**Kick-off: wind-up tin toy robot**

A consumer brand that sells nostalgic collectibles to adults wants a wind-up tin toy robot. It walks across a table and beats a drum and a cymbal as it goes. It comes in a clear display case and stands there with its key in place. We build it under contract, 50,000 a year.

What the buyer needs:

- The robot stands 90 to 110 mm tall over everything on its head.
- The case takes no more than 120 mm of shelf width, 85 mm of depth and 130 mm of height.
- Robot and case together weigh under 300 g.
- It marches upright with its soles level, at two steps a second for each foot when fully wound.
- One winding gives at least 200 mm of travel and 20 seconds of play on a smooth table.
- Drum and cymbal each sound once in every full stride.
- Winding takes no more than 3 N at each of two fingers.
- The key pulls off by hand, but stays on while the robot walks or is picked up.
- Owners will push the arms. A force of 2 N at a hand, either way along its swing, must leave no damage.
- It lives indoors at 10 to 35 °C, in dry winters and damp summers.
- It must look like a tin toy: no plastic in sight on the robot. No batteries.

We are a tin-toy maker. Our paint line takes formed pieces only, one colour each, so we can't rely on printed patterns for the face or the chest. Bodies are closed by hand with simple bench tools, so every closing operation must be within reach at that moment.

# The design

**What one winding has to pay for**

If the feet travel on circles of 1.5 mm radius, each pushes the body forward 3 mm, so a stride gives 6 mm. The 200 mm target needs 34 strides; 20 s at two strides a second needs 40 at most.

The robot weighs about 64 g. Lifting it takes 0.63 N × 1.5 mm = 0.9 N mm at the cranks. With both arms and friction I estimate 14 N mm at the winding arbor, still to be tested.

**Main choices**

| Question | Taken | Turned down |
|---|---|---|
| Level soles | Two crankshafts in step, 13.0 mm apart | One crank and a fixed guide at that distance: the leg tilts asin(1.5/13) = 6.6°, and toe and heel dip 18 × sin 6.6° = 2.1 mm in turn |
| Standing on one foot | Two bars on each sole, reaching 5.5 mm past the centre line | Plain soles: their inner edge is 6.8 mm short of the centre line, so the robot topples at the first step |
| Steady pace | Rocking pallet on a star wheel | A fan of 8 mm radius on the same wheel moves at 2π × 8 × 10 = 0.5 m/s, too slow for useful air drag |
| Drum stroke | A cam draws the arm out, a spring throws it | A cam that pushes inward jams the beater on the drum if the sizes add up badly |
| Closing the body | Folded tabs | Screws: 0.2 mm sheet is thinner than one pitch of an M1.6 thread |

**Spring, train and pace**

The mainspring is a strip of 0.15 × 7 mm, about 1110 mm long. It gives 2π × 210,000 × 0.00197 / 1110 = 2.3 N mm a turn. Wound tight it holds 32.7 N mm, at a stress of 6 × 32.7 / (7 × 0.15²) = 1250 MPa, which calls for tempered spring steel. From 32.7 down to about 16 N mm it runs seven turns.

A 60-tooth wheel drives a 10-tooth pinion on each crankshaft. That gives 7 × 6 = 42 strides, and one wheel keeps both cranks in step. Tooth force is 32.7 / 10.5 = 3.1 N at most. A 50-tooth wheel on the upper crank drives the escape pinion of 10. The star's nine teeth then pass at 2 × 5 × 9 = 90 a second, and the pallet's inertia sets the pace. Fully wound, the spring has 32.7 - 14 = 18.7 N mm to spare for it, where a 6 mm strip would have 28 - 14 = 14 N mm. That asks for 1.3 times the inertia, so the pallet is 1.3 mm thick and not 1 mm.

A spring-steel ratchet slips while the key winds and drives when the spring runs.

**Legs that pass each other**

Each leg is one pressing, 0.6 mm thick. An eye on the lower eccentric carries it. A slot on the upper one keeps it upright and forgives small errors in shaft spacing.

The legs are half a turn apart, so their bars always stay 3 mm apart on centres. The bars are 2 × 0.6 mm and can't meet. On one foot the two bars share 0.63 × 13.7 / 19.2 = 0.45 N.

**Two arms, two strokes**

The right beater hits the cymbal from above, so the arm's weight is enough. A snail cam lifts a lever and drops it. Useful lift is 1.7 mm at 9.6 mm from the shoulder, or 10°.

The left beater strikes sideways, where weight doesn't help. The arm swings on an upright pin just inside the flank. A spring 4.2 mm behind that pin pushes with 0.58 N and gives 2.4 N mm. Over 12.6° it delivers about 0.45 × 4.2 × 0.22 = 0.4 mJ. The ramp cam draws this arm out while the body sinks, so the two loads don't peak together.

Both followers stand 0.8 mm off their cams when the beaters land, so the strike isn't muffled.

For pushing hands, a stud in a slot of the right flank stops that arm 15° up and 3° down. If it is pressed down with the cam at its top, the lever's nylon leaf bends about 2.2 mm, a strain of 1.5 × 0.9 × 2.2 / 14.1² = 1.5 %. The left arm stops outward when its spring's stud meets the flank.

**A thin skin on a stiff frame**

The torso is a band in two halves, closed by two shallow sides. Their tabs are pushed in from outside and don't hook under. The motor's two 0.4 mm plates therefore reach to within 0.1 mm of belly and shoulders and prop the shell from inside. Goggles, eyes, mouth and chest panels are embossed, because one colour has to show them.

**Pieces and how they are made**

At 50,000 a year, press tools and moulds suit nearly everything.

| Pieces | Material | Process and what it asks |
|---|---|---|
| Torso, head, arms, drum, feet, leg covers | Steel DC01, 0.2 mm (arm plates 0.25) | Stamped or drawn, then tinned and painted; rounded corners, tabs on the rims |
| Cymbal; legs | Steel DC01, 0.25; 0.6 mm | Drawn; stamped and bent; nickel |
| Frame plates, barrel, yoke, bracket, pallet | Steel DC01, 0.2 to 1.3 mm | Stamped, zinc; bearing holes pierced |
| Shafts, pins, the left arm's cam finger, studs, post, knob, ferrules, beater tips | Cold-heading steel C10C | Headed; stepped round shapes |
| Antenna | C10C wire | Bent, clinched in the cap |
| Right arm's bush | Brass C260 | Headed, rolled over |
| Mainspring, ratchet, key clip | Spring steel | Coiled, stamped, bent |
| Strike spring, beater stems | Stainless steel 304 | Wound |
| Pinion, second wheel, escape wheel, hub, lever | PA6 | Moulded |
| Main wheel, eccentrics, cams | Acetal | Moulded, running faces free of seams |
| Key | Zinc | Die-cast, plated |
| Case | Acrylic | Moulded, 0.5° draft on the hood |

Only raw material, paint, grease and oil are bought. There are no cables or hoses.

**Closing it while the tabs can be reached**

1. Wind the spring into its barrel. Build arbor, escapement and cranks into the left plate and close with the right one. Flats on both crankshafts face up while the gears are meshed.
2. Hang the legs and add eccentrics and cams.
3. Build head and drum onto the chest. Rivet each arm on the bench and mount it on its side, where an anvil still reaches the tails.
4. Close back and chest round the motor, then push on the sides.
5. Add the key and set the robot in its case.

The body isn't meant to be reopened. Service is oil at the pivots before closing, and a broken spring means a new robot.

**Check against the brief**

| Target | Verdict |
|---|---|
| 90 to 110 mm tall | Met: 100 mm |
| Case 120 × 85 × 130 mm | Met: 105 × 76 × 117 mm |
| Under 300 g | Met by estimate: 64 + 190 = 254 g |
| Upright, soles level | Met within about 2°: play in eye, slot and bearings lets a leg tilt 0.25 / 13 rad = 1.1° fore and aft, and the body leans 0.6° sideways before a bar touches, as the bars ride 0.2 mm off the floor, and about 1° more in the leg's side play |
| Two steps a second | To be tested; the pallet's inertia decides |
| 200 mm and 20 s | To be tested; 42 × 6 = 252 mm, and at least 42 / 2 = 21 s |
| Drum and cymbal once a stride | Number of strokes met: one cam step each per turn. Whether both are heard is to be tested; if not, the strike spring or the right arm's drop must grow |
| 3 N at each finger | Met: 32.7 / (2 × 7.3) = 2.2 N |
| Key stays on, pulls off | To be tested; a wire clip presses into a groove of the arbor |
| 2 N at a hand | Not met yet; the left arm puts 2 × 27 / 4.2 = 13 N on the flank, backed there by the hinge bracket, or 2 × 27 / 5.7 = 9.5 N on its cam if it is pushed inward while drawn out. The yoke's arm under the cam finger bends for good at about 200 × 0.15 / 3.5 = 8.6 N, so it must be made thicker or wider, and both arms then tested |
| 10 to 35 °C, dry or damp | To be tested; with swollen nylon and tight parts I estimate 0.03 mm left between pallet and star; if they bind, the star must be moulded in acetal, which swells less |
| No plastic in sight, no batteries | Met on the standing robot |

Weak spots that stay open:

- A sole bar bends for good at about 200 × 0.12 / 12.3 = 2 N, so pressing the robot down on one foot can spoil its walk. A rib pressed into each bar would help; the buyer must say what push it has to bear.
- Nothing slips if the key is forced backward. Gear teeth and spring hooks must be worked out for that torque, or the key drive needs a slipping clutch.
- The sides rely on the frame behind them, since their tabs don't hook. If a side comes off in a pull test, the tabs need a hook.

One more set the spring's width: with a 6 mm mainspring, high friction, needing 16 N mm at the arbor, would cut the run to six turns, 216 mm and perhaps less than 20 s. The mainspring is therefore 7 mm wide, in a barrel deep enough for it, and keeps its seven turns even then. Above about 17 N mm it too gives fewer than 40 strides, so the running test must still prove run and pace before release.

design.py (build123d, millimetres) builds the pieces and their assembly, and ends with product, the parts list, where each made piece names the folder of its shop programs. Its other words: bodies: what moves as one, the first standing still; joins: how the copies of a body hold; joints: a tree, each at 0 in the pose drawn; holds_by: the pair that keeps a setting, or hand, or load; loose: taken away before the rest moves; flexible: thin and springy; stops: copies that meet at the end of a range; loops: pins that close a linkage; couples: gears, screws, belts and cables; followers: pushed along until they touch; springs: their two ends; order: each copy with the way it comes from, and how far; show: about six seconds of the product at work; set: formed after fitting; comes_out: pulls right out; along: threaded on before the wire is fixed; pushed: stays until it is moved on; bends: pressed aside as the other moves; yearly: how many are made in a year; spec: the ratings, loads, sizes and flows of such a product. Part 1 of 3:

FILE: design.py
from functools import cache
from math import acos, asin, atan2, cos, degrees, hypot, pi, radians, sin, tan

from build123d import *

# The robot faces -y; its left is +x. Heights are above the soles. Side views are drawn with X to the rear and Y up.

# Tinplate and its tabs
TIN = 0.2
LAP = 0.12
TAB_W, TAB_FOLD, TAB_R = 2, 1.3, 0.15
SLOT_L, SLOT_W = 2.3, 0.5
# A side's tab lies over a T-shaped opening that is larger than the straight tab, and is pushed in from outside
LOCK_FOLD, LOCK_TIP_W, LOCK_TIP_FOLD = 0.5, 0.9, 1.2
LOCK_OFF, LOCK_BAR, LOCK_STEM = 0.1, (1.05, 2.5), (1.8, 1.3)  # from the rim; length and width of the T's bar and stem
RUN_OUT = 4  # a drawn form runs on so far past its trimmed rim

# Torso
TORSO_W, TORSO_LOW, TORSO_TOP = 38.5, 18, 58.5
BELLY_Y, BELLY_LOW, BELLY_TOP, COLLAR_Y, UNDERCUT = -16, 24, 39.5, -8.5, 4
BACK_Y = 16.5
TORSO = [(BELLY_Y + UNDERCUT, TORSO_LOW), (BELLY_Y, BELLY_LOW), (BELLY_Y, BELLY_TOP), (COLLAR_Y, TORSO_TOP),
         (BACK_Y, TORSO_TOP), (BACK_Y, BELLY_LOW), (BACK_Y - UNDERCUT, TORSO_LOW)]
CHAMFER, BELLY, BREAST, SHOULDERS, SPINE = range(5)  # the panels between those corners
TORSO_R, SIDE_DEPTH, SIDE_EDGE_R = 2, 3, 1
WRAP_W, WRAP_IN = 37.3, TIN + LAP  # the band's edges seat in the corners of the sides
RIM_SLIT_W, RIM_SLIT_L = 0.5, 1.8
TOP_SEAM_Y, LOW_SEAM_Y, SEAM = 14, 5.5, 0.1
CHEST_TABS = [(CHAMFER, 3.6), (BELLY, 7), (BREAST, 3.4), (BREAST, 16), (SHOULDERS, 4.5), (SHOULDERS, 18.5)]
BACK_TABS = [(SPINE, 6), (SPINE, 28)]
GRILLE_X, GRILLE_AT, GRILLE_SIZE = 11.3, 8.7, (4.2, 11.5)
METER_AT, METER_SIZE, RELIEF_H = 11.4, (14, 9.6), 0.5
BUMP_Y, BUMP_SIZE, BUMP_H = -8, (8, 2.6), 0.8
HIP_X, HIP_Y = (6.1, 15.6), -9.5  # the openings for the legs
KEYHOLE_D = 6.1

# Head
HEAD_W, HEAD_D, HEAD_LOW, HEAD_TOP, FACE_Y = 27.2, 19, 60.3, 78.8, -8
HEAD_Y = FACE_Y + HEAD_D / 2
HEAD_R, FACE_EDGE_R = 1.7, 1.3
GOGGLE_W, GOGGLE_LOW, GOGGLE_TOP, GOGGLE_NOSE = 22.6, 66.8, 77.6, (3.1, 69.2)
WINDOW_W, WINDOW_LOW, WINDOW_TOP, WINDOW_NOSE = 17, 69.6, 74.8, (3.6, 72.5)
MOUTH_W, MOUTH_LOW, MOUTH_TOP, MOUTH_NOSE = 22.4, 61.8, 65.6, (2.2, 68.2)
EYE_X, EYE_Z, EYE_D, EYE_H = 5.5, 72.2, 4.8, 0.4
FACE_RELIEF, FACE_SLOPE = 0.65, 40
CAP_H, CAP_IN, CAP_EDGE_R, CAP_TAB_X, CAP_TAB_W = 2, 0.45, 0.9, 6.3, 3
CAP_LOW = HEAD_TOP + TAB_R + TIN
LEDGE_FOLD, BROW_LEDGE_W, CHEEK_LEDGE_W, CAP_TAB_Y = 2, 22, 15, 4  # the cap's tabs pass through slotted ledges on the head
BOSS_D, BOSS_TOP_D, BOSS_H = 13.6, 6, 2.4
NAPE_TABS_Z, NAPE_OUT, NAPE_PANEL = (64, 75), 0.1, (17, 11)
NECK_W, NECK_D, NECK_R, NECK_TAB_Y = 23.6, 16, 1.2, 4
THROAT = (19, 13)  # an opening inside the neck, in chest and head
EAR_Z, EAR_D, EAR_RIM_H, EAR_RIM_R, EAR_DOME_D, EAR_H = 69, 10.8, 1.9, 0.9, 8.2, 4.1
EAR_TAB_ANGLES, EAR_TAB_FOLD = (90, 270), 2.4
ANTENNA_D, ANTENNA_NECK = 1, 0.3
ANTENNA_BEAD_D, ANTENNA_HEAD = 1.5, (1.8, 0.4)  # clinched above and below the cap
ANTENNA_BENDS = [(135, 72, 2), (129, 127, 2.5), (56, 90, 4.3), (35, 90, 4.3), (35, 90, 4.3), (35, 90, 4.3), (13, 96, 3.6), (31, 63, 3.6)]  # turn, angle, radius

# Drum and cymbal
DRUM_D, DRUM_W, DRUM_Z, DRUM_EDGE_R = 24.2, 10, 35.1, 0.6
LID_D = DRUM_D + 2 * WRAP_IN
DRUM_Y = BELLY_Y + WRAP_IN - LID_D / 2 - 0.05
DRUM_TOP = DRUM_Z + DRUM_D / 2
DRUM_HEAD_D, DRUM_HEAD_SUNK = 19.6, 0.3
DRUM_SEAM_X, DRUM_RIM_X, DRUM_TAB_ANGLES = 2.6, 4.65, (60, 180, 300)  # the shell's rim seats in the lid's corner
SADDLE_X, SADDLE_W, SADDLE_TAB_W, SADDLE_Z = -0.8, 6.2, 4, (3, -6.5)  # two ears of the belly cradle the drum, above and below its axis
CYMBAL_D, CYMBAL_Z, CYMBAL_T, BELL_D, BELL_H, CROWN_D = 26, 53.2, 0.25, 15.6, 3.9, 5
POST_D, POST_PIN_D, POST_TAIL_D, POST_TOP = 2, 1.5, 1.3, 62.3
POST_SEAT = CYMBAL_Z + BELL_H
POST_FOOT = (3.6, 0.9)
POST_HEAD = (2.2, 0.4)
KNOB_D, KNOB_H, KNOB_PLAY = 5.6, 3, 0.15

# Clockwork: none of it is seen from outside
FRAME_T, FRAME_IN, FRAME_R, FLOAT = 0.4, 6, 0.2, 0.1
FRAME_OUT = FRAME_IN + FRAME_T
# The frame props the torso from inside: it carries the shoulders under the head, and holds the back off belly and collar
FRAME_LOW, FRAME_TOP, FRAME_TOP_R = 18.6, TORSO_TOP - WRAP_IN - TIN - FLOAT, 1.5
FRAME_FRONT, FRAME_REAR = BELLY_Y + WRAP_IN + TIN + FLOAT, BACK_Y - WRAP_IN - TIN  # the front pillar's tang lies ahead of the right leg's swing
FRAME = [(-6, FRAME_LOW), (FRAME_FRONT, 26), (FRAME_FRONT, 35), (COLLAR_Y, 45), (COLLAR_Y, FRAME_TOP), (FRAME_REAR, FRAME_TOP), (FRAME_REAR, 24.5), (12.1, FRAME_LOW)]
FRAME_WINDOWS = [((7, 50.2), (14, 10.2)), ((-10.1, 30.5), (4.8, 8))]
WHEEL_WINDOW = ((11, 33), (6, 17))  # in the right plate only
SPOKE_HOLE_D, SPOKE_HOLE_R, SPOKE_HOLES = 5.5, 6.2, (0, 120, 240)  # round the arbor
PILLARS = [((8, FRAME_LOW), (0, 1)), ((FRAME_FRONT, 31), (1, 0)), ((11.5, FRAME_TOP), (0, -1))]  # place on the rim, way inward
PILLAR_W, TANG_W, TANG_FOLD, NOTCH_W = 4.4, 2.4, 1.4, 0.6
MOUNT_Z = (28, 48)
ARBOR = (4.8, 30.5)
# Both meshes have a contact ratio of 1.4, and over 1 with all the bearings' play against them
MODULE, WHEEL_TEETH, PINION_TEETH, SHIFT, BACKLASH = 0.35, 60, 10, 0.4, 0.05
FINE_MODULE, SECOND_TEETH = 0.3, 50
CRANK_SPREAD = 32  # the crankshafts lie so far above and below the way forward from the arbor
CRANK_REACH = MODULE * (WHEEL_TEETH + PINION_TEETH) / 2
CRANK_Y = ARBOR[0] - CRANK_REACH * cos(radians(CRANK_SPREAD))
CRANK_GAP = 2 * CRANK_REACH * sin(radians(CRANK_SPREAD))
LOWER, UPPER = (CRANK_Y, ARBOR[1] - CRANK_GAP / 2), (CRANK_Y, ARBOR[1] + CRANK_GAP / 2)
ESCAPE_REACH, ESCAPE_LEAN, PALLET_REACH = FINE_MODULE * (SECOND_TEETH + PINION_TEETH) / 2, 20, 6.2
ESCAPE = (CRANK_Y + ESCAPE_REACH * sin(radians(ESCAPE_LEAN)), UPPER[1] + ESCAPE_REACH * cos(radians(ESCAPE_LEAN)))
PALLET = (ESCAPE[0], ESCAPE[1] + PALLET_REACH)
SHAFT_D, PLAY, GRIP = 1.5, 0.1, 0.04  # GRIP: how much a pressed bore is under its shaft
# Gears, eccentrics and cams sit on flats, against shoulders. All flats face up, and a jig holds them so while the cranks are meshed
CRANK_BODY_D, GEAR_SEAT_D, GEAR_FLAT, POINT = 2.3, 2, 0.8, 0.25  # a flat is measured from the axis
END_D, END_FLAT = 1.3, 0.4  # the ends are knurled, and still pass through the bearings
SQUARE, SQUARE_R, SQUARE_POINT = 2.5, 0.4, 0.45  # key drive, 2.5 square
ARBOR_END_X, KEY_SEAT_X, JOURNAL_D, COLLAR_D, PIVOT_D, PIVOT_OUT = -18, -9.5, 3.2, 4.6, 2, 0.5
WHEEL_X, WHEEL_T, WHEEL_PLAY, WHEEL_BORE_PLAY = -4.6, 1.4, 0.05, 0.06
CLICKS, CLICK_R, CLICK_SIZE = 6, 5.2, (2.2, 2.6)
RATCHET_T, RATCHET_D, TONGUE_W, TONGUE_ROOT, TONGUE_GAP = 0.15, 13, 1.6, 4.6, 0.5
TONGUE_KNEE, TONGUE_DIP = 0.9, 11  # the knee lies over the window, so the tip stands 0.4 deep in it
RATCHET_X = WHEEL_X + WHEEL_T + 0.02
HUB_D, HUB_NOSE_D, HUB_SLOT_W, HUB_GRIP, HUB_TURN = 7.2, 5.6, 0.55, 0.08, 90
HUB_GATE_SUNK = 0.5  # the hub's gated end stands back, so that the vestige clears the plate
# Five turns of the key wind the mainspring tight, from 21 to 32.7 N mm; its strain is then 0.62 %, and the strip springs back from 0.7 %.
# Walking takes 14 N mm; even if friction makes that 16, a winding runs for seven turns
SPRING_T, SPRING_W, SPRING_TURNS, SPRING_BEND_R, SPRING_TORQUE = 0.15, 7, 25, 0.7, 32.7
SPRING_PRELOAD = 0.052  # curvature by which its coils lie tighter than they are made, 1/mm
EYE_GRIP = 0.25  # its first half coil is made so much under the hub's radius
SPRING_X = FRAME_IN - 0.15 - SPRING_W
BARREL_D, BARREL_H, BARREL_EDGE_R, BARREL_SLIT = 21.6, SPRING_W + 0.65, 0.6, (1.4, SPRING_W + 0.25)
BARREL_TABS, BARREL_LUG = (35, 75, 95, 305), 180  # the second tab holds the edge that the spring pulls on; the lug lies under the leg and isn't folded
INNER_COIL_R, OUTER_COIL_R = (HUB_D + SPRING_T) / 2 + 0.01, BARREL_D / 2 - TIN - SPRING_T / 2 - 0.06
SPRING_PITCH = (OUTER_COIL_R - INNER_COIL_R) / SPRING_TURNS
HOOK_L, HOOK_PAST, HOOK_BITE = 1.4, 20, 0.25  # both ends are doubled back; the outer one lies so many degrees past the inner one
BARREL_TURN = 180 - HUB_TURN + HOOK_PAST
PINION_X, PINION_W, SECOND_W, PINION_DISC_D = -4.9, 2, 0.9, 4.8
STAR_X, STAR_TEETH, STAR_D, STAR_ROOT_D, STAR_LAND, STAR_W = -4.4, 9, 8.4, 5.8, 0.15, 1.4
ESCAPE_STEM_D = 1.9
PALLET_T, PALLET_NOSE_R, PALLET_CIRCLE_R, PALLET_HEEL, PALLET_SEAT_D, PALLET_PIN_D = 1.3, 0.55, 4.45, (4.7, -1.1), 1.8, 2.3
PALLET_BOB, PALLET_BOB_R = (7.8, 1.4), 3.1
PALLET_SPAN = 2.5 * 360 / STAR_TEETH  # each nose has room to drop behind its tooth, also when the nylon has swollen
PALLET_X = STAR_X + (STAR_W - PALLET_T) / 2
THROW, ECCENTRIC_D, ECCENTRIC_W, FLANGE_D, FLANGE_T, BOSS_L, CAM_HUB_D = 1.5, 5.4, 0.7, 6.8, 0.9, 0.6, 3.2
ECCENTRIC_X = FRAME_OUT + 0.15
CRANK_END_X = ECCENTRIC_X + ECCENTRIC_W + FLANGE_T + BOSS_L
SNAIL_LOW, SNAIL_HIGH, SNAIL_W, SNAIL_DWELL, SNAIL_PAST = 1.7, 4.2, 2.4, 70, 35
CAM_RELIEF = 0.8  # each beater lands this much before its follower would meet the cam's low part
SNAIL_X = -CRANK_END_X - SNAIL_W
# The ramp draws the left arm out while the body sinks, and lets go as the next step begins
RAMP_D, RAMP_R, RAMP_W, RAMP_LOW, RAMP_TOP, RAMP_DROP = 9.2, 3.6, 1.2, 175, 12, 3  # the last three: its dwells, and the turn left to the drop
LEVER_T, LEVER_EYE_D, LEVER_NOSE_R, LEVER_ROOT, LEVER_LEAF = 2.2, 4, 0.55, (2, 5.6), 0.9
LEVER_X = SNAIL_X + (SNAIL_W - LEVER_T) / 2
SHOULDER_D, SHOULDER_COLLAR_D, SHOULDER_SQUARE, SHOULDER_HEAD, SHOULDER_POINT = 2.2, 3.2, 1.6, (2.6, 0.4), 0.5

# Arms
SHOULDER = (4, 42.5)
ELBOW, HAND = (-12, -15.4), (-27.5, -7.7)  # from the shoulder, on the left arm
SHOULDER_R, ELBOW_R, HAND_R, UPPER_ARM_W, FOREARM_W, ARM_BLEND_R = 7, 5, 5.6, 8.8, 7, 2
CLAW_R, CLAW_DEPTH, CLAW_TIP_R, PALM_W, PALM_SUNK = 2, 1.1, 1.6, 2, 0.4
ARM_H, ARM_EDGE_R, PAD_H, PAD_IN = 5.2, 0.9, 0.5, 1.1
ARM_TABS = (0.5, -0.5)  # from the middle of upper arm and forearm
ARM_PLATE_T, ARM_PLATE_OUT, SEAT_D, SEAT_H = 0.25, 0.25, 4.6, 1
LEFT_ARM_X, LEFT_SPLAY, RIGHT_ARM_X = 21.8, 6, -19.6
BUSH_D, BUSH_L, BUSH_NECK_D, BUSH_RIM = 4, 4.5, 3.2, (4.2, 0.3)
LEVER_SEAT_X = TIN + BUSH_L + FLOAT - TORSO_W / 2
STOP_R, STOP_SLOT_W, STOP_LIFT, STOP_DROP = 12.5, 2.6, 15, 3  # a stud in a slot bounds the right arm's swing
STUD_D, STUD_L, STUD_POINT, TAIL_D, TAIL_HEAD = 2, 3, 0.2, 1.2, (1.9, 0.35)  # a tail is riveted in its plate
# A beater's stem is wound solid; ferrule and ball are crimped on it
BEATER_OUT, STEM_D, STEM_WIRE, TIP_D, LEFT_BEATER_L, RIGHT_BEATER_L = 2.8, 1.7, 0.3, 3.6, 14.5, 12.2
CRIMP_D, CRIMP_L, CRIMP_BITE, CRIMP_OPEN, FERRULE_FLOOR = 2.4, 1.8, 0.15, 0.1, 0.5  # the bore is so much under the stem, and was so much over it
TIP_L = 4.4
LEFT_STEM_L, RIGHT_STEM_L = (length - FERRULE_FLOOR - TIP_L + CRIMP_L for length in (LEFT_BEATER_L, RIGHT_BEATER_L))
FOREARM_ANGLE = atan2(HAND[1] - ELBOW[1], HAND[0] - ELBOW[0])
BEATER = (HAND[0] + BEATER_OUT * cos(FOREARM_ANGLE), HAND[1] + BEATER_OUT * sin(FOREARM_ANGLE))
RIGHT_ARM_LIFT = degrees(asin((CYMBAL_Z + CYMBAL_T + TIP_D / 2 + 0.02 - SHOULDER[1]) / hypot(*BEATER)) - asin(BEATER[1] / hypot(*BEATER)))
STOP = tuple(STOP_R * v / hypot(*ELBOW) for v in ELBOW)

# The left arm swings on an upright pin just inside the flank. These sizes are taken from its plate, at the shoulder
HINGE, HINGE_T, HINGE_R, HINGE_EYE_R = (-3.6, 0, -5.8), 0.5, 0.3, 1.8
HINGE_KNURL_D, HINGE_HEAD = 1.8, (2.6, 0.5)
YOKE_H, YOKE_Z, PRONG_AT, PRONG_W, PRONG_TANG_W, PRONG_HEAD = 9.3, -8.4, -2, 3.6, 2.2, (2.8, 1.1, 0.3)
PRONG_SLOT_AT, PRONG_SLOT = -2.6, (5, 1)  # in the flank
BRACKET_REAR, BRACKET_TAB_W = 4, 3
FINGER, FINGER_D, FINGER_L = (-8.9, -1.9), 1.6, 2.5
# The strike spring lies behind that pin. It pushes with 0.6 to 0.3 N and throws the beater at the drum with 0.4 mJ
COIL_D, STRIKE_WIRE, STRIKE_FREE, STRIKE_COILS = 2.8, 0.25, 5.4, 7
STRIKE_L = SEAT_H + (LEFT_ARM_X - TORSO_W / 2) / cos(radians(LEFT_SPLAY)) - COIL_D / 2 * tan(radians(LEFT_SPLAY))

# Legs: y is measured from the leg's lower eccentric
LEG_T, LEG_X, LEG_BEND_R = 0.6, 6.5, 0.4
LEG_Y, LEG_TOP, FORK_WALL, FORK_OVER, EYE_PLAY = (-1.9, 9.1), 20.3, 2.2, 2, 0.15
THIGH_Z = (25, 30)  # the strip keeps its width past the eye, and narrows to the fork between these heights
ANKLE_Y, ANKLE_H = (-3.3, 17.5), 8.5
BAR_Y, BAR_W, BAR_REACH = (-4.9, 19.1), 2, 5.5
RUNG_Y, RUNG_Z = 13.1, 9.3
SOLE_WINDOW, SOLE_WINDOW_OUT, THIGH_WINDOW_D = (9, 30), 0.4, 4.2
FOOT_W, FOOT_L, FOOT_H, FOOT_X, FOOT_Y = 12.6, 36, 7.8, 13.7, 5.1
TOE_R, HEEL_R, TOE_RUN, TOE_DROP, FOOT_EDGE_R, FOOT_TAPER, SOLE_OUT = 4.6, 4, 10, 2.2, 2.8, 4, 0.6
SOLE_TOP = TIN + LEG_T
COVER_W, COVER_R, COVER_TAB_Z, COVER_TAB_W = 7.8, 0.6, 13.5, 3

# Key
KEY_T, KEY_RIM, KEY_SUNK, KEY_FLARE = 1.2, 0.8, 0.2, (14.2, 1.7)
KEY_SHANK = [(0, 5), (0.3, 5.6), (7.2, 5.6), (8, 4.8), (14.5, 3.6), (19, 1)]  # from the mouth, diameter
KEY_PLAY, SOCKET_L, SOCKET_DRAFT, SOCKET_MOUTH_D = 0.1, 7, 0.75, 3.9
# A wire clip lies round the shank; its straight leg crosses the socket and presses with 2 N into a groove of the arbor
CLIP_AT, CLIP_WIRE, CLIP_SEAT_D, CLIP_SEAT_W, CLIP_NOTCH = 2.6, 0.4, 4.7, 0.7, 0.9
CLIP_LEG, CLIP_BEND_R, CLIP_RING_R, CLIP_RING, CLIP_FREE = 3.6, 0.8, 2.65, 140, 9
DETENT_D, DETENT_W, DETENT_X = 2.3, 0.6, ARBOR_END_X + SOCKET_L - CLIP_AT
LOBE_X, LOBE_Y, LOBE_R, LOBE_HOLE_D, WAIST_R = 21.8, 7.3, 4.7, 4.3, 4

# Display case
CASE_W, CASE_R, CASE_WALL, CASE_DRAFT, CASE_BEVEL, CASE_H = 105, 5, 3, 0.5, 7, 117
CASE_D, CASE_Y = 76, -10.5
BASE_H, BASE_BEVEL, LEDGE_H, HOOD_PLAY = 7.5, 2.5, 4, 0.35
STAND = Pos(0, 0, BASE_H)  # the soles stand on the case's base


def across(x, at=(0, 0), turn=0):
    """The place of a piece drawn in side view: its Z lies along +x."""
    return STAND * Location(Plane.YZ.offset(x)) * Pos(*at) * Rot(0, 0, turn)


def outward(x, at=(0, 0), turn=0):
    """The place of a shell on either flank: its Y is up and its Z points away from the middle."""
    side = 1 if x > 0 else -1
    return STAND * Location(Plane((x, *at), x_dir=(0, side, 0), z_dir=(side, 0, 0))) * Rot(0, 0, turn)


def inward_cup(x, at):
    """The place of a cup that opens toward +x."""
    return STAND * Location(Plane((x, *at), x_dir=(0, -1, 0), z_dir=(-1, 0, 0)))


LEFT_ARM_AT = outward(LEFT_ARM_X, SHOULDER) * Rot(0, LEFT_SPLAY, 0)


def on_left_arm(*point):
    return (LEFT_ARM_AT * Pos(*point)).position


HINGE_AT = on_left_arm(*HINGE)


def swing_to(point, x):
    """How far the left arm swings toward the drum until that point of it lies at x."""
    arm = point - HINGE_AT
    return degrees(atan2(arm.Y, arm.X) + (1 if arm.Y < 0 else -1) * acos((x - HINGE_AT.X) / hypot(arm.X, arm.Y)))


STRIKE = swing_to(on_left_arm(*BEATER, TIP_D / 2 - LEFT_BEATER_L), DRUM_W / 2 - DRUM_HEAD_SUNK + TIP_D / 2)
SPREAD = swing_to(on_left_arm(STUD_D / 2 - STUD_POINT, 0, SEAT_H - STUD_L), TORSO_W / 2)  # pulled outward, until the spring's stud meets the flank
FINGER_AT = on_left_arm(*FINGER, YOKE_Z - FINGER_L + FINGER_D / 2)
RAMP_TOP_X = FINGER_AT.X - FINGER_D / 2 - 0.01
RAMP_X = HINGE_AT.X + (FINGER_AT - HINGE_AT).rotate(Axis.Z, -STRIKE).X - FINGER_D / 2 - CAM_RELIEF
RAMP_TURN = degrees(atan2(FINGER_AT.Z - BASE_H - UPPER[1], FINGER_AT.Y - UPPER[0])) - RAMP_DROP
RAMP_HUB_X = RAMP_TOP_X - 0.4


def polar(r, angle):
    return r * cos(radians(angle)), r * sin(radians(angle))


def tab(rim, way, inward, folded, reach=0.0, t=TIN, width=TAB_W, fold=TAB_FOLD, r=TAB_R):
    """A tab that leaves the outer edge of a rim along way, runs on for reach and is then folded toward inward."""
    with BuildPart() as part:
        with BuildSketch(Plane(rim, x_dir=way, z_dir=Vector(way).cross(Vector(inward)))):
            add(tab_section(folded, reach, t, fold, r))
        extrude(amount=width / 2, both=True)
    return part.part


@cache
def tab_section(folded, reach, t, fold, r):
    with BuildSketch() as section:
        if folded:
            Rectangle(reach + r + t + 1, r + t + fold, align=Align.MIN)
            fillet(section.vertices().group_by(Axis.X)[-1].sort_by(Axis.Y)[0], r + t)
            with BuildSketch(mode=Mode.SUBTRACT) as hollow:
                with Locations((-1, t)):
                    Rectangle(reach + r + 2, r + fold + 1, align=Align.MIN)
                fillet(hollow.vertices().group_by(Axis.X)[-1].sort_by(Axis.Y)[0], r)
            with Locations((1, 0)):
                Rectangle(2, 2 * (r + t + fold + 1), align=(Align.MAX, Align.CENTER), mode=Mode.SUBTRACT)
        else:
            with Locations((1, 0)):
                Rectangle(reach + pi / 2 * (r + t / 2) + fold, t, align=Align.MIN)
    return section.sketch.moved(Pos(-1, 0))


def round_tab(radius, angle, folded, reach=0.0, fold=TAB_FOLD):
    """The same on the rim of a round cup that opens toward -Z."""
    span = degrees(TAB_W / radius)
    start = Vector(*polar(1, angle - span / 2))
    with BuildPart() as part:
        with BuildSketch(Plane(start * radius, x_dir=(0, 0, -1), z_dir=Vector(0, 0, -1).cross(-start))):
            add(tab_section(folded, reach, TIN, fold, TAB_R))
        revolve(axis=Axis.Z, revolution_arc=span)
    return part.part


def flatted(diameter, flat, turn=0, grip=0.0):
    """A round with a flat toward +Y, or the bore that is pressed on it."""
    with BuildSketch() as section:
        Circle((diameter - grip) / 2)
        with Locations(Rot(0, 0, turn) * Pos(0, flat - grip / 2)):
            Rectangle(diameter, diameter, align=(Align.CENTER, Align.MIN), mode=Mode.SUBTRACT)
    return section.sketch


def emboss(plane, size, height, t=TIN):
    """The raised pad and the hollow behind it, with walls at 45 degrees."""
    with BuildPart() as pad:
        with BuildSketch(plane):
            if isinstance(size, tuple):
                RectangleRounded(size[0] + 2 * height, size[1] + 2 * height, height + 0.4)
            else:
                Circle(size / 2 + height)
        extrude(amount=height, taper=45)
    return pad.part, pad.part.moved(Pos(plane.z_dir * -t))


@cache
def gear_outline(module, teeth, shift):
    """Involute teeth of 20 degrees, the first on +X. A pinion's tips are cut back to keep a land."""
    pitch_r, pressure = module * teeth / 2, radians(20)
    base_r, root_r = pitch_r * cos(pressure), pitch_r + module * (shift - 1.2)
    tip_r = pitch_r + module * (shift + (0.9 if shift > 0 else 1))
    half = (module * (pi / 2 + 2 * shift * tan(pressure)) - BACKLASH) / (2 * pitch_r) + tan(pressure) - pressure
    flank = [polar(r, degrees(half - tan(acos(base_r / r)) + acos(base_r / r))) for r in (base_r, (base_r + tip_r) / 2, tip_r)]
    foot = Vector(*flank[0]) * ((root_r - module) / base_r)
    with BuildSketch() as tooth:
        with BuildLine():
            Line(foot, flank[0])
            ThreePointArc(flank)
            mirror(about=Plane.XZ)
            for corner in (foot, Vector(*flank[2])):
                Line(corner, (corner.X, -corner.Y))
        make_face()
    with BuildSketch() as gear:
        with PolarLocations(0, teeth):
            add(tooth.sketch)
        Circle(root_r)
    return gear.sketch


def meshed(wheel, wheel_turn, wheel_teeth, pinion):
    """The turn of a pinion whose teeth fall between those of its wheel."""
    line = degrees(atan2(pinion[1] - wheel[1], pinion[0] - wheel[0]))
    return line + 180 + (0.5 + (line - wheel_turn) * wheel_teeth / 360) * 360 / PINION_TEETH


UPPER_TURN = meshed(ARBOR, 0, WHEEL_TEETH, UPPER)
LOWER_TURN = meshed(ARBOR, 0, WHEEL_TEETH, LOWER)
ESCAPE_TURN = meshed(UPPER, UPPER_TURN, SECOND_TEETH, ESCAPE)


# ---------------------------------------------------------------- torso

@cache
def torso_outline(inset):
    with BuildSketch() as outline:
        Polygon(*TORSO[::-1], align=None)
        fillet(outline.vertices(), TORSO_R)
        if inset:
            offset(amount=-inset)
    return outline.sketch


def panel(index, distance, inset=0.0):
    """A point of the torso's outline, so far along one panel, and the way inward there."""
    start, end = Vector(*TORSO[index]), Vector(*TORSO[index + 1])
    way = (end - start).normalized()
    inward = Vector(way.Y, -way.X)
    return start + way * distance + inward * inset, inward


def wrap_plane(index, distance):
    """The outer face of the chest or back at that point: X across the robot, Z outward."""
    at, inward = panel(index, distance, WRAP_IN)
    return Plane((0, at.X, at.Y), x_dir=(1, 0, 0), z_dir=(0, -inward.X, -inward.Y))


def wrap(front, tabs):
    """The band round the torso, before or behind its two seams, with the openings for the sides' tabs."""
    gap = -SEAM / 2 if front else SEAM / 2
    with BuildPart() as band:
        with BuildSketch(Plane.YZ):
            add(torso_outline(WRAP_IN))
            add(torso_outline(WRAP_IN + TIN), mode=Mode.SUBTRACT)
            Polygon((LOW_SEAM_Y + gap, 0), (2 * BACK_Y, 0), (2 * BACK_Y, 2 * TORSO_TOP), (TOP_SEAM_Y + gap, 2 * TORSO_TOP), (TOP_SEAM_Y + gap, BELLY_TOP),
                    (LOW_SEAM_Y + gap, BELLY_TOP), align=None, mode=Mode.SUBTRACT if front else Mode.INTERSECT)
        extrude(amount=WRAP_W / 2, both=True)
        with BuildSketch(*[wrap_plane(*place) for place in tabs]):
            for length, width in (LOCK_BAR, LOCK_STEM):
                with GridLocations(TORSO_W - 2 * (SIDE_DEPTH + LOCK_OFF) - length, 0, 2, 1):
                    RectangleRounded(length, width, 0.2)
        extrude(amount=-TIN, mode=Mode.SUBTRACT)
    return band.part


def make_chest(folded=True):
    belly_y = BELLY_Y + WRAP_IN
    with BuildPart() as chest:
        add(wrap(True, CHEST_TABS))
        underside = Plane((0, BUMP_Y, TORSO_LOW + WRAP_IN), x_dir=(1, 0, 0), z_dir=(0, 0, -1))
        grilles = [wrap_plane(BREAST, GRILLE_AT).moved(Pos(x, 0, 0)) for x in (-GRILLE_X, GRILLE_X)]
        for plane, size, height in [*((g, GRILLE_SIZE, RELIEF_H) for g in grilles), (wrap_plane(BREAST, METER_AT), METER_SIZE, RELIEF_H), (underside, BUMP_SIZE, BUMP_H)]:
            pad, hollow = emboss(plane, size, height)
            add(pad)
            add(hollow, mode=Mode.SUBTRACT)
        # openings for the legs
        with BuildSketch(Plane.XY.offset(TORSO_LOW)):
            with Locations(*[(side * sum(HIP_X) / 2, HIP_Y) for side in (-1, 1)]):
                RectangleRounded(HIP_X[1] - HIP_X[0], LOW_SEAM_Y - HIP_Y + 2, 0.5, align=(Align.CENTER, Align.MIN))
        extrude(amount=1, mode=Mode.SUBTRACT)
        # slots for the neck
        with BuildSketch(Plane((0, HEAD_Y, TORSO_TOP))):
            Rectangle(*THROAT)
            with GridLocations(NECK_W - TIN, 2 * NECK_TAB_Y, 2, 2):
                Rectangle(SLOT_W, SLOT_L)
        extrude(amount=-1, mode=Mode.SUBTRACT)
        # two ears, lanced from one window, cradle the drum; their tabs are folded inside it
        bend = TAB_R + TIN
        with Locations((SADDLE_X, belly_y, DRUM_Z + sum(SADDLE_Z) / 2)):
            Box(SADDLE_W + 2 * SLOT_W, 1, SADDLE_Z[0] - SADDLE_Z[1] + 2 * bend, mode=Mode.SUBTRACT)
        for side, level in zip((1, -1), map(abs, SADDLE_Z)):
            seat = DRUM_Y + ((DRUM_D / 2) ** 2 - level ** 2) ** 0.5
            inside = DRUM_Y + ((DRUM_D / 2 - TIN) ** 2 - (level - TAB_R) ** 2) ** 0.5 - 0.02
            add(tab((SADDLE_X, belly_y + TIN, DRUM_Z + side * (level + bend)), (0, 0, -side), (0, -1, 0), True, width=SADDLE_W, fold=belly_y - TAB_R - seat))
            add(tab((SADDLE_X, seat, DRUM_Z + side * (level + TIN)), (0, -1, 0), (0, 0, -side), folded, seat - inside - TAB_R, width=SADDLE_TAB_W))
    return chest.part


def make_back():
    with BuildPart() as back:
        add(wrap(False, BACK_TABS))
        # slots for the clockwork's lugs
        with BuildSketch(*[wrap_plane(SPINE, TORSO_TOP - z) for z in MOUNT_Z]):
            with GridLocations(2 * FRAME_IN + FRAME_T - 0.1, 0, 2, 1):
                Rectangle(FRAME_T + 0.2, TANG_W + 0.1)
        extrude(amount=-TIN, mode=Mode.SUBTRACT)
    return back.part


def side_form(inset):
    with BuildPart() as form:
        extrude(torso_outline(inset).moved(Pos(0, 0, -RUN_OUT)), RUN_OUT + SIDE_DEPTH - inset)
        fillet(form.edges().group_by(Axis.Z)[-1], SIDE_EDGE_R - inset)
    return form.part


def drawn(form, t=TIN):
    """The shell between a form's outer and inner face, trimmed at Z = 0."""
    with BuildPart() as shell:
        add(form(0))
        add(form(t), mode=Mode.SUBTRACT)
        split(bisect_by=Plane.XY)
    return shell.part


def rim_slits():
    """Where a side's rim is slit at its corners, and the angle of each slit."""
    corners = [Vector(*corner) for corner in TORSO]
    for before, corner, after in zip([corners[-1], *corners], corners, [*corners[1:], corners[0]]):
        way = (before - corner).normalized() + (after - corner).normalized()
        inset = TORSO_R / (1 - way.length ** 2 / 4) ** 0.5 - TORSO_R
        yield corner + way.normalized() * inset, degrees(atan2(way.Y, way.X))


@cache
def side_pan(folded):
    with BuildPart() as pan:
        add(drawn(side_form))
        with BuildSketch():
            with Locations(*[Pos(at) * Rot(0, 0, angle) for at, angle in rim_slits()]):
                Rectangle(1.5, RIM_SLIT_W)
        extrude(amount=RIM_SLIT_L, mode=Mode.SUBTRACT)
        for width, fold in ((TAB_W, LOCK_FOLD), (LOCK_TIP_W, LOCK_TIP_FOLD)):
            add([tab(at, (0, 0, -1), inward, folded, width=width, fold=fold) for at, inward in (panel(*place) for place in CHEST_TABS + BACK_TABS)])
    return pan.part


def bracket_ends():
    """The front and rear edge of the hinge bracket's web, from the shoulder."""
    return HINGE_AT.Y - SHOULDER[0] - HINGE_EYE_R, BRACKET_REAR


def hinge_slots():
    """Place and size of the slots in the left side for the yoke's prongs and the bracket's tabs; the arm covers them."""
    for side, end in zip((-1, 1), bracket_ends()):
        yield (SHOULDER[0] + PRONG_SLOT_AT, SHOULDER[1] + side * (YOKE_H - HINGE_T) / 2), PRONG_SLOT
        yield (SHOULDER[0] + end + side * (HINGE_R + HINGE_T / 2 - 0.05), SHOULDER[1]), (HINGE_T + 0.2, BRACKET_TAB_W + 0.1)


def make_left_side(folded=True):
    with BuildPart() as side:
        add(side_pan(folded))
        with BuildSketch(Plane.XY.offset(SIDE_DEPTH)):
            for at, size in hinge_slots():
                with Locations(at):
                    Rectangle(*size)
        extrude(amount=-TIN, mode=Mode.SUBTRACT)
    return side.part


def stop_slot():
    """The arc that the right arm's stud runs in."""
    rest, spare = degrees(atan2(STOP[1], STOP[0])) - RIGHT_ARM_LIFT, degrees((STOP_SLOT_W - STUD_D) / 2 / STOP_R)
    with BuildSketch() as slot:
        with BuildLine():
            arc = CenterArc(SHOULDER, STOP_R, rest - STOP_LIFT + spare, STOP_LIFT + STOP_DROP - 2 * spare, mode=Mode.PRIVATE)
        SlotArc(arc, STOP_SLOT_W)
    return slot.sketch


def make_right_side(folded=True):
    with BuildPart() as side:
        add(side_pan(folded))
        with Locations((*SHOULDER, SIDE_DEPTH)):
            Hole((BUSH_NECK_D + 0.05) / 2)
        with Locations((*ARBOR, SIDE_DEPTH)):
            Hole(KEYHOLE_D / 2)
        extrude(stop_slot(), SIDE_DEPTH, dir=(0, 0, 1), mode=Mode.SUBTRACT)
        mirror(about=Plane.YZ, mode=Mode.REPLACE)
    return side.part


# ---------------------------------------------------------------- head

def relief_outline(width, low, top, nose, on_top, inset):
    """A bar across the face with a nose on its upper edge or cut into its lower one."""
    half, edge = width / 2, top if on_top else low
    nose_points = [(-nose[0], edge), (0, nose[1]), (nose[0], edge)]
    points = [(-half, low), (half, low), (half, top), *nose_points[::-1], (-half, top)] if on_top else [(-half, low), *nose_points, (half, low), (half, top), (-half, top)]
    with BuildSketch() as outline:
        Polygon(*points, align=None)
        if inset:
            offset(amount=-inset, kind=Kind.INTERSECTION)
    return outline.sketch


def relief(outline, base_inset, top_inset, level, corner_r):
    """A raised figure with sloping walls and rounded corners."""
    with BuildPart() as figure:
        for inset, z in ((base_inset, level), (top_inset, level + FACE_RELIEF)):
            with BuildSketch(Plane.XY.offset(z)) as section:
                add(relief_outline(*outline, inset))
                fillet(section.vertices(), corner_r)
        loft(ruled=True)
    return figure.part


def head_form(inset):
    """X across, Y up from the soles, Z forward from the rear rim."""
    front, run, shift = HEAD_D - TIN - inset, FACE_RELIEF / tan(radians(FACE_SLOPE)), inset * tan(radians(FACE_SLOPE / 2))
    with BuildPart() as form:
        with BuildSketch(Plane.XY.offset(-RUN_OUT)):
            with Locations((0, HEAD_LOW + inset)):
                RectangleRounded(HEAD_W - 2 * inset, HEAD_TOP - HEAD_LOW + 2 * RUN_OUT - 2 * inset, HEAD_R - inset, align=(Align.CENTER, Align.MIN))
        extrude(amount=RUN_OUT + front)
        fillet(form.edges().group_by(Axis.Z)[-1], FACE_EDGE_R - inset)
        add(relief((GOGGLE_W, GOGGLE_LOW, GOGGLE_TOP, GOGGLE_NOSE, False), shift, shift + run, front, 0.7))
        add(relief((WINDOW_W, WINDOW_LOW, WINDOW_TOP, WINDOW_NOSE, False), -shift, -shift - run, front, 0.5), mode=Mode.SUBTRACT)
        add(relief((MOUTH_W, MOUTH_LOW, MOUTH_TOP, MOUTH_NOSE, True), shift, shift + run, front, 0.6))
        with BuildSketch(Plane.XY.offset(front)):
            with Locations((-EYE_X, EYE_Z), (EYE_X, EYE_Z)):
                Circle(EYE_D / 2 - shift)
        extrude(amount=EYE_H, taper=90 - FACE_SLOPE)
    return form.part


def ledge(rim, inward, folded, width, slots):
    """A wide flap on the head's top edge, turned in before the cap goes on, with slots at those distances along it."""
    rim, inward, up = Vector(rim), Vector(inward), Vector(0, 1, 0)
    flat = Plane(rim + (up + inward) * (TAB_R + TIN), x_dir=inward, z_dir=up) if folded else Plane(rim + up * pi / 2 * (TAB_R + TIN / 2), x_dir=up, z_dir=-inward)
    with BuildPart() as flap:
        add(tab(rim, up, inward, folded, width=width, fold=LEDGE_FOLD))
        with BuildSketch(flat):
            with Locations(*[(0, at) for at in slots]):
                Rectangle(SLOT_W, CAP_TAB_W + 0.3, align=(Align.MIN, Align.CENTER))
        extrude(amount=-TIN, mode=Mode.SUBTRACT)
    return flap.part


def make_head(folded=True):
    front, middle = HEAD_D - TIN, HEAD_D / 2 - TIN
    with BuildPart() as face:
        add(drawn(head_form))
        split(bisect_by=Plane.XZ.offset(-HEAD_TOP))
        add(ledge((0, HEAD_TOP, front), (0, 0, -1), folded, BROW_LEDGE_W, (-CAP_TAB_X, CAP_TAB_X)))
        for side in (-1, 1):
            add(ledge((side * HEAD_W / 2, HEAD_TOP, middle), (-side, 0, 0), folded, CHEEK_LEDGE_W, (-side * CAP_TAB_Y,)))
            for z in NAPE_TABS_Z:
                add(tab((side * HEAD_W / 2, z, 0), (0, 0, -1), (-side, 0, 0), folded, TIN - TAB_R))
        # slots for the ears
        with BuildSketch(Plane.YZ):
            with Locations((EAR_Z, middle)):
                with GridLocations(EAR_D - TIN - 0.15, 0, 2, 1):
                    Rectangle(SLOT_W + 0.1, SLOT_L)
        extrude(amount=HEAD_W, both=True, mode=Mode.SUBTRACT)
        # slots for the neck
        with BuildSketch(Plane.XZ.offset(-HEAD_LOW)):
            with Locations((0, middle)):
                Rectangle(*THROAT)
                with GridLocations(NECK_W - TIN, 2 * NECK_TAB_Y, 2, 2):
                    Rectangle(SLOT_W, SLOT_L)
        extrude(amount=1, both=True, mode=Mode.SUBTRACT)
    return face.part


def make_head_back():
    """A plate with a raised panel, notched for the head's tabs; Z points to the rear."""
    with BuildPart() as back:
        with BuildSketch() as outline:
            with Locations((0, CAP_LOW)):
                Rectangle(HEAD_W + 2 * NAPE_OUT, CAP_LOW - HEAD_LOW + NAPE_OUT, align=(Align.CENTER, Align.MAX))
            fillet(outline.vertices().group_by(Axis.Y)[0], HEAD_R + NAPE_OUT)
            with Locations(*[(side * HEAD_W / 2, z) for side in (-1, 1) for z in NAPE_TABS_Z]):
                Rectangle(2 * (TIN + 0.1), SLOT_L, mode=Mode.SUBTRACT)
        extrude(amount=TIN)
        pad, hollow = emboss(Plane((0, (HEAD_LOW + HEAD_TOP) / 2, TIN)), NAPE_PANEL, RELIEF_H)
        add(pad)
        add(hollow, mode=Mode.SUBTRACT)
    return back.part


def cap_form(inset):
    top, shift = CAP_H - inset, inset * 0.4
    with BuildPart() as form:
        with BuildSketch(Plane.XY.offset(-RUN_OUT)):
            RectangleRounded(HEAD_W - 2 * (CAP_IN + inset), HEAD_D - 2 * (CAP_IN + inset), FACE_EDGE_R - inset)
        extrude(amount=RUN_OUT + top)
        fillet(form.edges().group_by(Axis.Z)[-1], CAP_EDGE_R - inset)
        with BuildSketch(Plane.XZ):
            with BuildLine():
                flank = TangentArc((BOSS_TOP_D / 2, top + BOSS_H), (BOSS_D / 2 - 2 * shift, top), tangent=(1, -0.1))
                Polyline(flank @ 1, (0, top), (0, top + BOSS_H), flank @ 0)
            make_face()
        revolve(axis=Axis.Z)
    return form.part


def cap_tabs():
    """Where the cap's tabs leave its rim, and the way inward."""
    for side in (-1, 1):
        yield (side * CAP_TAB_X, CAP_IN - HEAD_D / 2, 0), (0, 1, 0)
        yield (side * (HEAD_W / 2 - CAP_IN), CAP_TAB_Y, 0), (-side, 0, 0)


def make_cap(folded=True):
    """Its tabs go endwise through the head's ledges, and are folded from the head's open back."""
    with BuildPart() as cap:
        add(drawn(cap_form))
        with Locations((0, 0, CAP_H + BOSS_H)):
            Hole((ANTENNA_D + 0.05) / 2)
        for at, inward in cap_tabs():
            add(tab(at, (0, 0, -1), inward, folded, TIN - TAB_R, width=CAP_TAB_W))
    return cap.part


def make_neck(folded=True):
    height, half_w, half_d = HEAD_LOW - (TORSO_TOP - WRAP_IN), NECK_W / 2, NECK_D / 2
    with BuildPart() as neck:
        with BuildSketch():
            RectangleRounded(NECK_W, NECK_D, NECK_R)
            RectangleRounded(NECK_W - 2 * TIN, NECK_D - 2 * TIN, NECK_R - TIN, mode=Mode.SUBTRACT)
            with Locations((0, half_d)):
                Rectangle(SEAM, 1, mode=Mode.SUBTRACT)
        extrude(amount=height)
        for side in (-1, 1):
            for y in (-NECK_TAB_Y, NECK_TAB_Y):
                for z, way in ((0, -1), (height, 1)):
                    add(tab((side * half_w, y, z), (0, 0, way), (-side, 0, 0), folded, TIN - TAB_R))
    return neck.part


def ear_form(inset):
    r = EAR_D / 2 - inset
    dome_r = (EAR_DOME_D ** 2 / 4 + (EAR_H - EAR_RIM_H) ** 2) / (2 * (EAR_H - EAR_RIM_H))
    with BuildPart() as form:
        with BuildSketch(Plane.XZ) as half:
            with Locations((0, EAR_H - dome_r)):
                Circle(dome_r - inset)
            split(bisect_by=Plane.XZ.offset(inset - EAR_RIM_H), keep=Keep.BOTTOM)
            with Locations((0, -RUN_OUT)):
                Rectangle(2 * r, RUN_OUT + EAR_RIM_H - inset, align=(Align.CENTER, Align.MIN))
            split(bisect_by=Plane.YZ)
            fillet(half.vertices().group_by(Axis.X)[-1].sort_by(Axis.Y)[-1], EAR_RIM_R - inset)
            fillet(half.vertices().sort_by_distance((EAR_DOME_D / 2 - 2 * inset, EAR_RIM_H))[0], 0.5 + inset)
        revolve(axis=Axis.Z)
    return form.part


def make_ear(folded=True):
    with BuildPart() as ear:
        add(drawn(ear_form))
        for angle in EAR_TAB_ANGLES:
            add(round_tab(EAR_D / 2, angle, folded, TIN - TAB_R, EAR_TAB_FOLD))
    return ear.part


def antenna_tail():
    """How far the plain wire reaches under the cap's top before it is clinched."""
    return TIN + (ANTENNA_HEAD[1] * ANTENNA_HEAD[0] ** 2 + ANTENNA_NECK * (ANTENNA_BEAD_D ** 2 - ANTENNA_D ** 2)) / ANTENNA_D ** 2


def make_antenna(clinched=True):
    """An open spiral on a short stem; Z = 0 is the top of the cap's boss."""
    at, heading, toward = Vector(0, 0, ANTENNA_NECK), Vector(0, 0, 1), Vector(1, 0, 0)
    low = -TIN if clinched else -antenna_tail()
    with BuildPart() as antenna:
        with BuildLine() as path:
            Line((0, 0, low), at)
            for turn, angle, radius in ANTENNA_BENDS:
                toward = toward.rotate(Axis((0, 0, 0), heading), turn)
                centre, axis = at + toward * radius, Axis((0, 0, 0), heading.cross(toward))
                end = centre + (at - centre).rotate(axis, angle)
                TangentArc(at, end, tangent=heading)
                at, heading, toward = end, heading.rotate(axis, angle), toward.rotate(axis, angle)
        with BuildSketch(Plane.XY.offset(low)):
            Circle(ANTENNA_D / 2)
        sweep(path=path.line)
        if clinched:
            add(upright(ANTENNA_BEAD_D, 0, ANTENNA_NECK - 0.02))
            add(upright(ANTENNA_HEAD[0], low - ANTENNA_HEAD[1], low))
    return antenna.part


# ---------------------------------------------------------------- drum and cymbal

def drum_form(inset, radius, depth):
    with BuildPart() as form:
        with Locations((0, 0, -RUN_OUT)):
            Cylinder(radius - inset, RUN_OUT + depth - inset, align=(Align.CENTER, Align.CENTER, Align.MIN))
        fillet(form.edges().group_by(Axis.Z)[-1], DRUM_EDGE_R - inset)
        with BuildSketch(Plane.XY.offset(depth - inset)):
            Circle(DRUM_HEAD_D / 2 + 2 * DRUM_HEAD_SUNK + inset / 4)
        extrude(amount=-DRUM_HEAD_SUNK, taper=60, mode=Mode.SUBTRACT)
    return form.part


def drum_shell_form(inset):
    return drum_form(inset, DRUM_D / 2, DRUM_W / 2 + DRUM_RIM_X)


def drum_lid_form(inset):
    return drum_form(inset, LID_D / 2, DRUM_W / 2 - DRUM_SEAM_X)


def saddle_slots():
    """Y and Z of the shell's slots for the belly's tabs."""
    return [(level + side * TIN / 2, DRUM_RIM_X - SADDLE_X) for side, level in zip((1, -1), SADDLE_Z)]


def make_drum_shell(folded=True):
    """Its tabs go endwise through the lid's corner, and are folded flat on the lid."""
    with BuildPart() as shell:
        add(drawn(drum_shell_form))
        for angle in DRUM_TAB_ANGLES:
            add(round_tab(DRUM_D / 2, 180 - angle, folded, DRUM_W / 2 - DRUM_RIM_X - TAB_R))
        with Locations(Plane.XZ.offset(-DRUM_D / 2)):
            with Locations((0, DRUM_RIM_X)):
                Cylinder((POST_TAIL_D + 0.05) / 2, 2, mode=Mode.SUBTRACT)
        # slots for the belly's tabs
        with Locations(*[(-DRUM_D / 2, y, z) for y, z in saddle_slots()]):
            Box(6, SLOT_W, SADDLE_TAB_W + 0.2, mode=Mode.SUBTRACT)
    return shell.part


def make_drum_lid():
    with BuildPart() as lid:
        add(drawn(drum_lid_form))
        with BuildSketch(Plane.XY.offset(DRUM_W / 2 - DRUM_SEAM_X)):
            with Locations(*[Rot(0, 0, angle) * Pos(DRUM_D / 2 - TAB_R, 0) for angle in DRUM_TAB_ANGLES]):
                Rectangle(SLOT_W, SLOT_L)
        extrude(amount=-DRUM_EDGE_R, mode=Mode.SUBTRACT)
    return lid.part


def cymbal_form(inset):
    """A bell on a flat brim; Z = 0 is the brim's underside."""
    brim, crown = CYMBAL_T - inset, BELL_H + CYMBAL_T - inset
    with BuildPart() as form:
        with BuildSketch(Plane.XZ) as half:
            with BuildLine():
                bell = TangentArc((CROWN_D / 2, crown), ((BELL_D - inset) / 2, brim), tangent=(1, -0.15))
                Polyline(bell @ 1, (CYMBAL_D / 2 + RUN_OUT, brim), (CYMBAL_D / 2 + RUN_OUT, -RUN_OUT), (0, -RUN_OUT), (0, crown), bell @ 0)
            make_face()
            fillet(half.vertices().sort_by_distance(bell @ 1)[0], 0.7 + inset)
        revolve(axis=Axis.Z)
    return form.part


def make_cymbal():
    with BuildPart() as cymbal:
        add(drawn(cymbal_form, CYMBAL_T))
        Cylinder(CYMBAL_D / 2, 4 * BELL_H, mode=Mode.INTERSECT)
        with Locations((0, 0, BELL_H + CYMBAL_T)):
            Hole((POST_PIN_D + 2 * PLAY) / 2)
    return cymbal.part


def upright(diameter, low, top):
    """A round step of a shaft or hub, along Z."""
    return Solid.make_cylinder(diameter / 2, top - low, Plane.XY.offset(low))


def make_post(staked=True):
    """Z = 0 is the top of the drum."""
    inside = -TIN - 0.05
    with BuildPart() as post:
        add(upright(POST_FOOT[0], 0, POST_FOOT[1]))
        add(upright(POST_D, 0, POST_SEAT - DRUM_TOP))
        add(upright(POST_PIN_D, 0, POST_TOP - DRUM_TOP))
        fillet(post.edges().group_by(Axis.Z)[-1], 0.6)
        if staked:
            add(upright(POST_TAIL_D, inside, 0))
            add(upright(POST_HEAD[0], inside - POST_HEAD[1], inside))
        else:
            add(upright(POST_TAIL_D, inside - POST_HEAD[1] * (POST_HEAD[0] / POST_TAIL_D) ** 2, 0))
    return post.part


def make_knob():
    with BuildPart() as knob:
        add(upright(KNOB_D, 0, KNOB_H))
        fillet(knob.edges().group_by(Axis.Z)[-1], 0.8)
        fillet(knob.edges().group_by(Axis.Z)[0], 0.3)
        with Locations((0, 0, KNOB_H)):
            Hole((POST_PIN_D - 0.05) / 2)
    return knob.part


# ---------------------------------------------------------------- arms

def limb(start, end):
    """The middle of a stretch of the arm, turned along it."""
    return Pos((Vector(*start) + Vector(*end)) / 2) * Rot(0, 0, degrees(atan2(end[1] - start[1], end[0] - start[0])))

@cache
def arm_outline(inset):
    claw = Vector(*HAND) + Vector(*polar(HAND_R + CLAW_R - CLAW_DEPTH, degrees(FOREARM_ANGLE)))
    with BuildSketch() as outline:
        for centre, radius in (((0, 0), SHOULDER_R), (ELBOW, ELBOW_R), (HAND, HAND_R)):
            with Locations(centre):
                Circle(radius - inset)
        for start, end, width in (((0, 0), ELBOW, UPPER_ARM_W), (ELBOW, HAND, FOREARM_W)):
            with Locations(limb(start, end)):
                Rectangle((Vector(*end) - Vector(*start)).length, width - 2 * inset)
        fillet(list({v for edge in outline.edges().filter_by(GeomType.LINE) for v in edge.vertices()}), ARM_BLEND_R + inset)
        with Locations(claw):
            Circle(CLAW_R + inset, mode=Mode.SUBTRACT)
        fillet(outline.vertices().sort_by_distance(claw)[:2], CLAW_TIP_R - inset)
    return outline.sketch


def arm_tabs():
    """Where the shell's tabs leave its rim, and the way inward."""
    for start, end, width, along in (((0, 0), ELBOW, UPPER_ARM_W, ARM_TABS[0]), (ELBOW, HAND, FOREARM_W, ARM_TABS[1])):
        plane = Plane(limb(start, end))
        for side in (-1, 1):
            yield plane.from_local_coords((along, side * width / 2)), plane.y_dir * -side


def arm_form(inset):
    with BuildPart() as form:
        extrude(arm_outline(inset).moved(Pos(0, 0, -RUN_OUT)), RUN_OUT + ARM_H - inset)
        fillet(form.edges().group_by(Axis.Z)[-1], ARM_EDGE_R - inset)
        for centre, radius in (((0, 0), SHOULDER_R), (ELBOW, ELBOW_R), (HAND, HAND_R - CLAW_DEPTH)):
            with BuildSketch(Plane.XY.offset(ARM_H - inset)):
                with Locations(centre):
                    Circle(radius - PAD_IN - inset / 4)
            extrude(amount=PAD_H, taper=60)
        # the hollow between the two claws
        with BuildSketch(Plane.XY.offset(ARM_H - PALM_SUNK - inset)):
            with Locations(Pos(*HAND) * Rot(0, 0, degrees(FOREARM_ANGLE)) * Pos(HAND_R / 2, 0)):
                SlotCenterToCenter(HAND_R, PALM_W + inset / 2)
        extrude(amount=PALM_SUNK + PAD_H + 0.1, taper=-50, mode=Mode.SUBTRACT)
    return form.part


@cache
def make_left_arm(folded=True):
    with BuildPart() as arm:
        add(drawn(arm_form))
        for at, inward in arm_tabs():
            add(tab(at, (0, 0, -1), inward, folded, ARM_PLATE_T - TAB_R))
    return arm.part


def make_right_arm(folded=True):
    with BuildPart() as arm:
        add(make_left_arm() if folded else make_left_arm(False))
        mirror(about=Plane.YZ, mode=Mode.REPLACE)
    return arm.part


def arm_plate(right):
    with BuildPart() as plate:
        with BuildSketch():
            add(arm_outline(-ARM_PLATE_OUT))
            for at, inward in arm_tabs():
                with Locations(Location(Plane(at + inward * (TIN + 0.1), x_dir=inward, z_dir=(0, 0, 1)))):
                    Rectangle(1, SLOT_L, align=(Align.MAX, Align.CENTER), mode=Mode.SUBTRACT)
            with Locations(*((BEATER, STOP) if right else (BEATER,))):
                Circle((TAIL_D + 0.05) / 2, mode=Mode.SUBTRACT)
            if right:
                mirror(about=Plane.YZ, mode=Mode.REPLACE)
        extrude(amount=ARM_PLATE_T, dir=(0, 0, 1))
        pad, hollow = emboss(Plane.XY.offset(ARM_PLATE_T), SEAT_D, SEAT_H, ARM_PLATE_T)
        add(pad)
        add(hollow, mode=Mode.SUBTRACT)
    return plate.part


def make_left_arm_plate():
    with BuildPart() as plate:
        add(arm_plate(right=False))
        with Locations((0, 0, SEAT_H + ARM_PLATE_T)):
            Hole((TAIL_D + 0.05) / 2)
        with BuildSketch():
            with Locations((PRONG_AT, 0)):
                with GridLocations(0, YOKE_H - HINGE_T, 1, 2):
                    Rectangle(PRONG_TANG_W + 0.05, HINGE_T + 0.1)
        extrude(amount=ARM_PLATE_T, mode=Mode.SUBTRACT)
    return plate.part


def make_right_arm_plate():
    with BuildPart() as plate:
        add(arm_plate(right=True))
        with BuildSketch(Plane.XY.offset(SEAT_H)):
            Rectangle(SHOULDER_SQUARE + 0.04, SHOULDER_SQUARE + 0.04)
        extrude(amount=ARM_PLATE_T, mode=Mode.SUBTRACT)
    return plate.part


def rivet_tail(grip, staked):
    """A tail that rises from Z = 0 through a plate of that thickness."""
    with BuildPart() as tail:
        if staked:
            add(upright(TAIL_D, 0, grip))
            add(upright(TAIL_HEAD[0], grip, grip + TAIL_HEAD[1]))
        else:
            add(upright(TAIL_D, 0, grip + TAIL_HEAD[1] * (TAIL_HEAD[0] / TAIL_D) ** 2))
    return tail.part


def make_stud(staked=True):
    """It guides the left arm's spring, or stops the right arm."""
    with BuildPart() as stud:
        add(upright(STUD_D, -STUD_L, 0))
        chamfer(stud.edges().group_by(Axis.Z)[0], STUD_POINT)
        add(rivet_tail(ARM_PLATE_T, staked))
    return stud.part


def make_finger(staked=True):
    """Its round end rides on the ramp cam."""
    with BuildPart() as finger:
        with BuildSketch(Plane.XZ):
            with BuildLine():
                nose = JernArc((0, -FINGER_L), (1, 0), FINGER_D / 2, 90)
                Polyline(nose @ 1, (FINGER_D / 2, -0.6), (STUD_D / 2, -0.4), (STUD_D / 2, 0), (0, 0), nose @ 0)
            make_face()
        revolve(axis=Axis.Z)
        add(rivet_tail(HINGE_T, staked))
    return finger.part


def crimp_sizes(crimped):
    """Outside and bore of the sleeve that holds a stem."""
    bore = STEM_D - CRIMP_BITE if crimped else STEM_D + CRIMP_OPEN
    return (CRIMP_D ** 2 - (STEM_D - CRIMP_BITE) ** 2 + bore ** 2) ** 0.5, bore


def make_ferrule(crimped=True):
    """Riveted in the hand, and crimped on the stem; Z = 0 is the arm's plate."""
    outside, bore = crimp_sizes(crimped)
    with BuildPart() as ferrule:
        add(upright(outside, -FERRULE_FLOOR - CRIMP_L, 0))
        add(upright(bore, -FERRULE_FLOOR - CRIMP_L, -FERRULE_FLOOR), mode=Mode.SUBTRACT)
        add(rivet_tail(ARM_PLATE_T, crimped))
    return ferrule.part


def make_tip(crimped=True):
    """A ball with a sleeve that is crimped on the stem; Z = 0 is its striking end."""
    outside, bore = crimp_sizes(crimped)
    with BuildPart() as tip:
        with Locations((0, 0, TIP_D / 2)):
            Sphere(TIP_D / 2)
        add(upright(outside, TIP_D / 2, TIP_L))
        add(upright(bore, TIP_L - CRIMP_L, TIP_L), mode=Mode.SUBTRACT)
    return tip.part


def coil(outer, wire, length):
    with BuildPart() as spring:
        with BuildSketch():
            Circle(outer / 2)
            Circle(outer / 2 - wire, mode=Mode.SUBTRACT)
        extrude(amount=length)
    return spring.part


def make_left_stem():
    return coil(STEM_D, STEM_WIRE, LEFT_STEM_L)


def make_right_stem():
    return coil(STEM_D, STEM_WIRE, RIGHT_STEM_L)


def make_strike_spring():
    return coil(COIL_D, STRIKE_WIRE, STRIKE_L)


def make_bush(staked=True):
    """The right arm's bearing; its neck is rolled over outside the flank. Z = 0 is the flank's inner face."""
    bore = SHOULDER_D + PLAY
    with BuildPart() as bush:
        add(upright(BUSH_D, -BUSH_L, 0))
        if staked:
            add(upright(BUSH_NECK_D, 0, TIN))
            add(upright(BUSH_RIM[0], TIN, TIN + BUSH_RIM[1]))
        else:
            add(upright(BUSH_NECK_D, 0, TIN + BUSH_RIM[1] * (BUSH_RIM[0] ** 2 - bore ** 2) / (BUSH_NECK_D ** 2 - bore ** 2)))
        add(upright(bore, -BUSH_L, BUSH_L), mode=Mode.SUBTRACT)
    return bush.part


def shoulder_steps():
    """The x of the arm's seat, the collar's back, the pilot's root and its point."""
    return RIGHT_ARM_X - SEAT_H, -TORSO_W / 2 - BUSH_RIM[1] - FLOAT, LEVER_X + LEVER_T + 0.3, -FRAME_IN + 2 * PIVOT_OUT
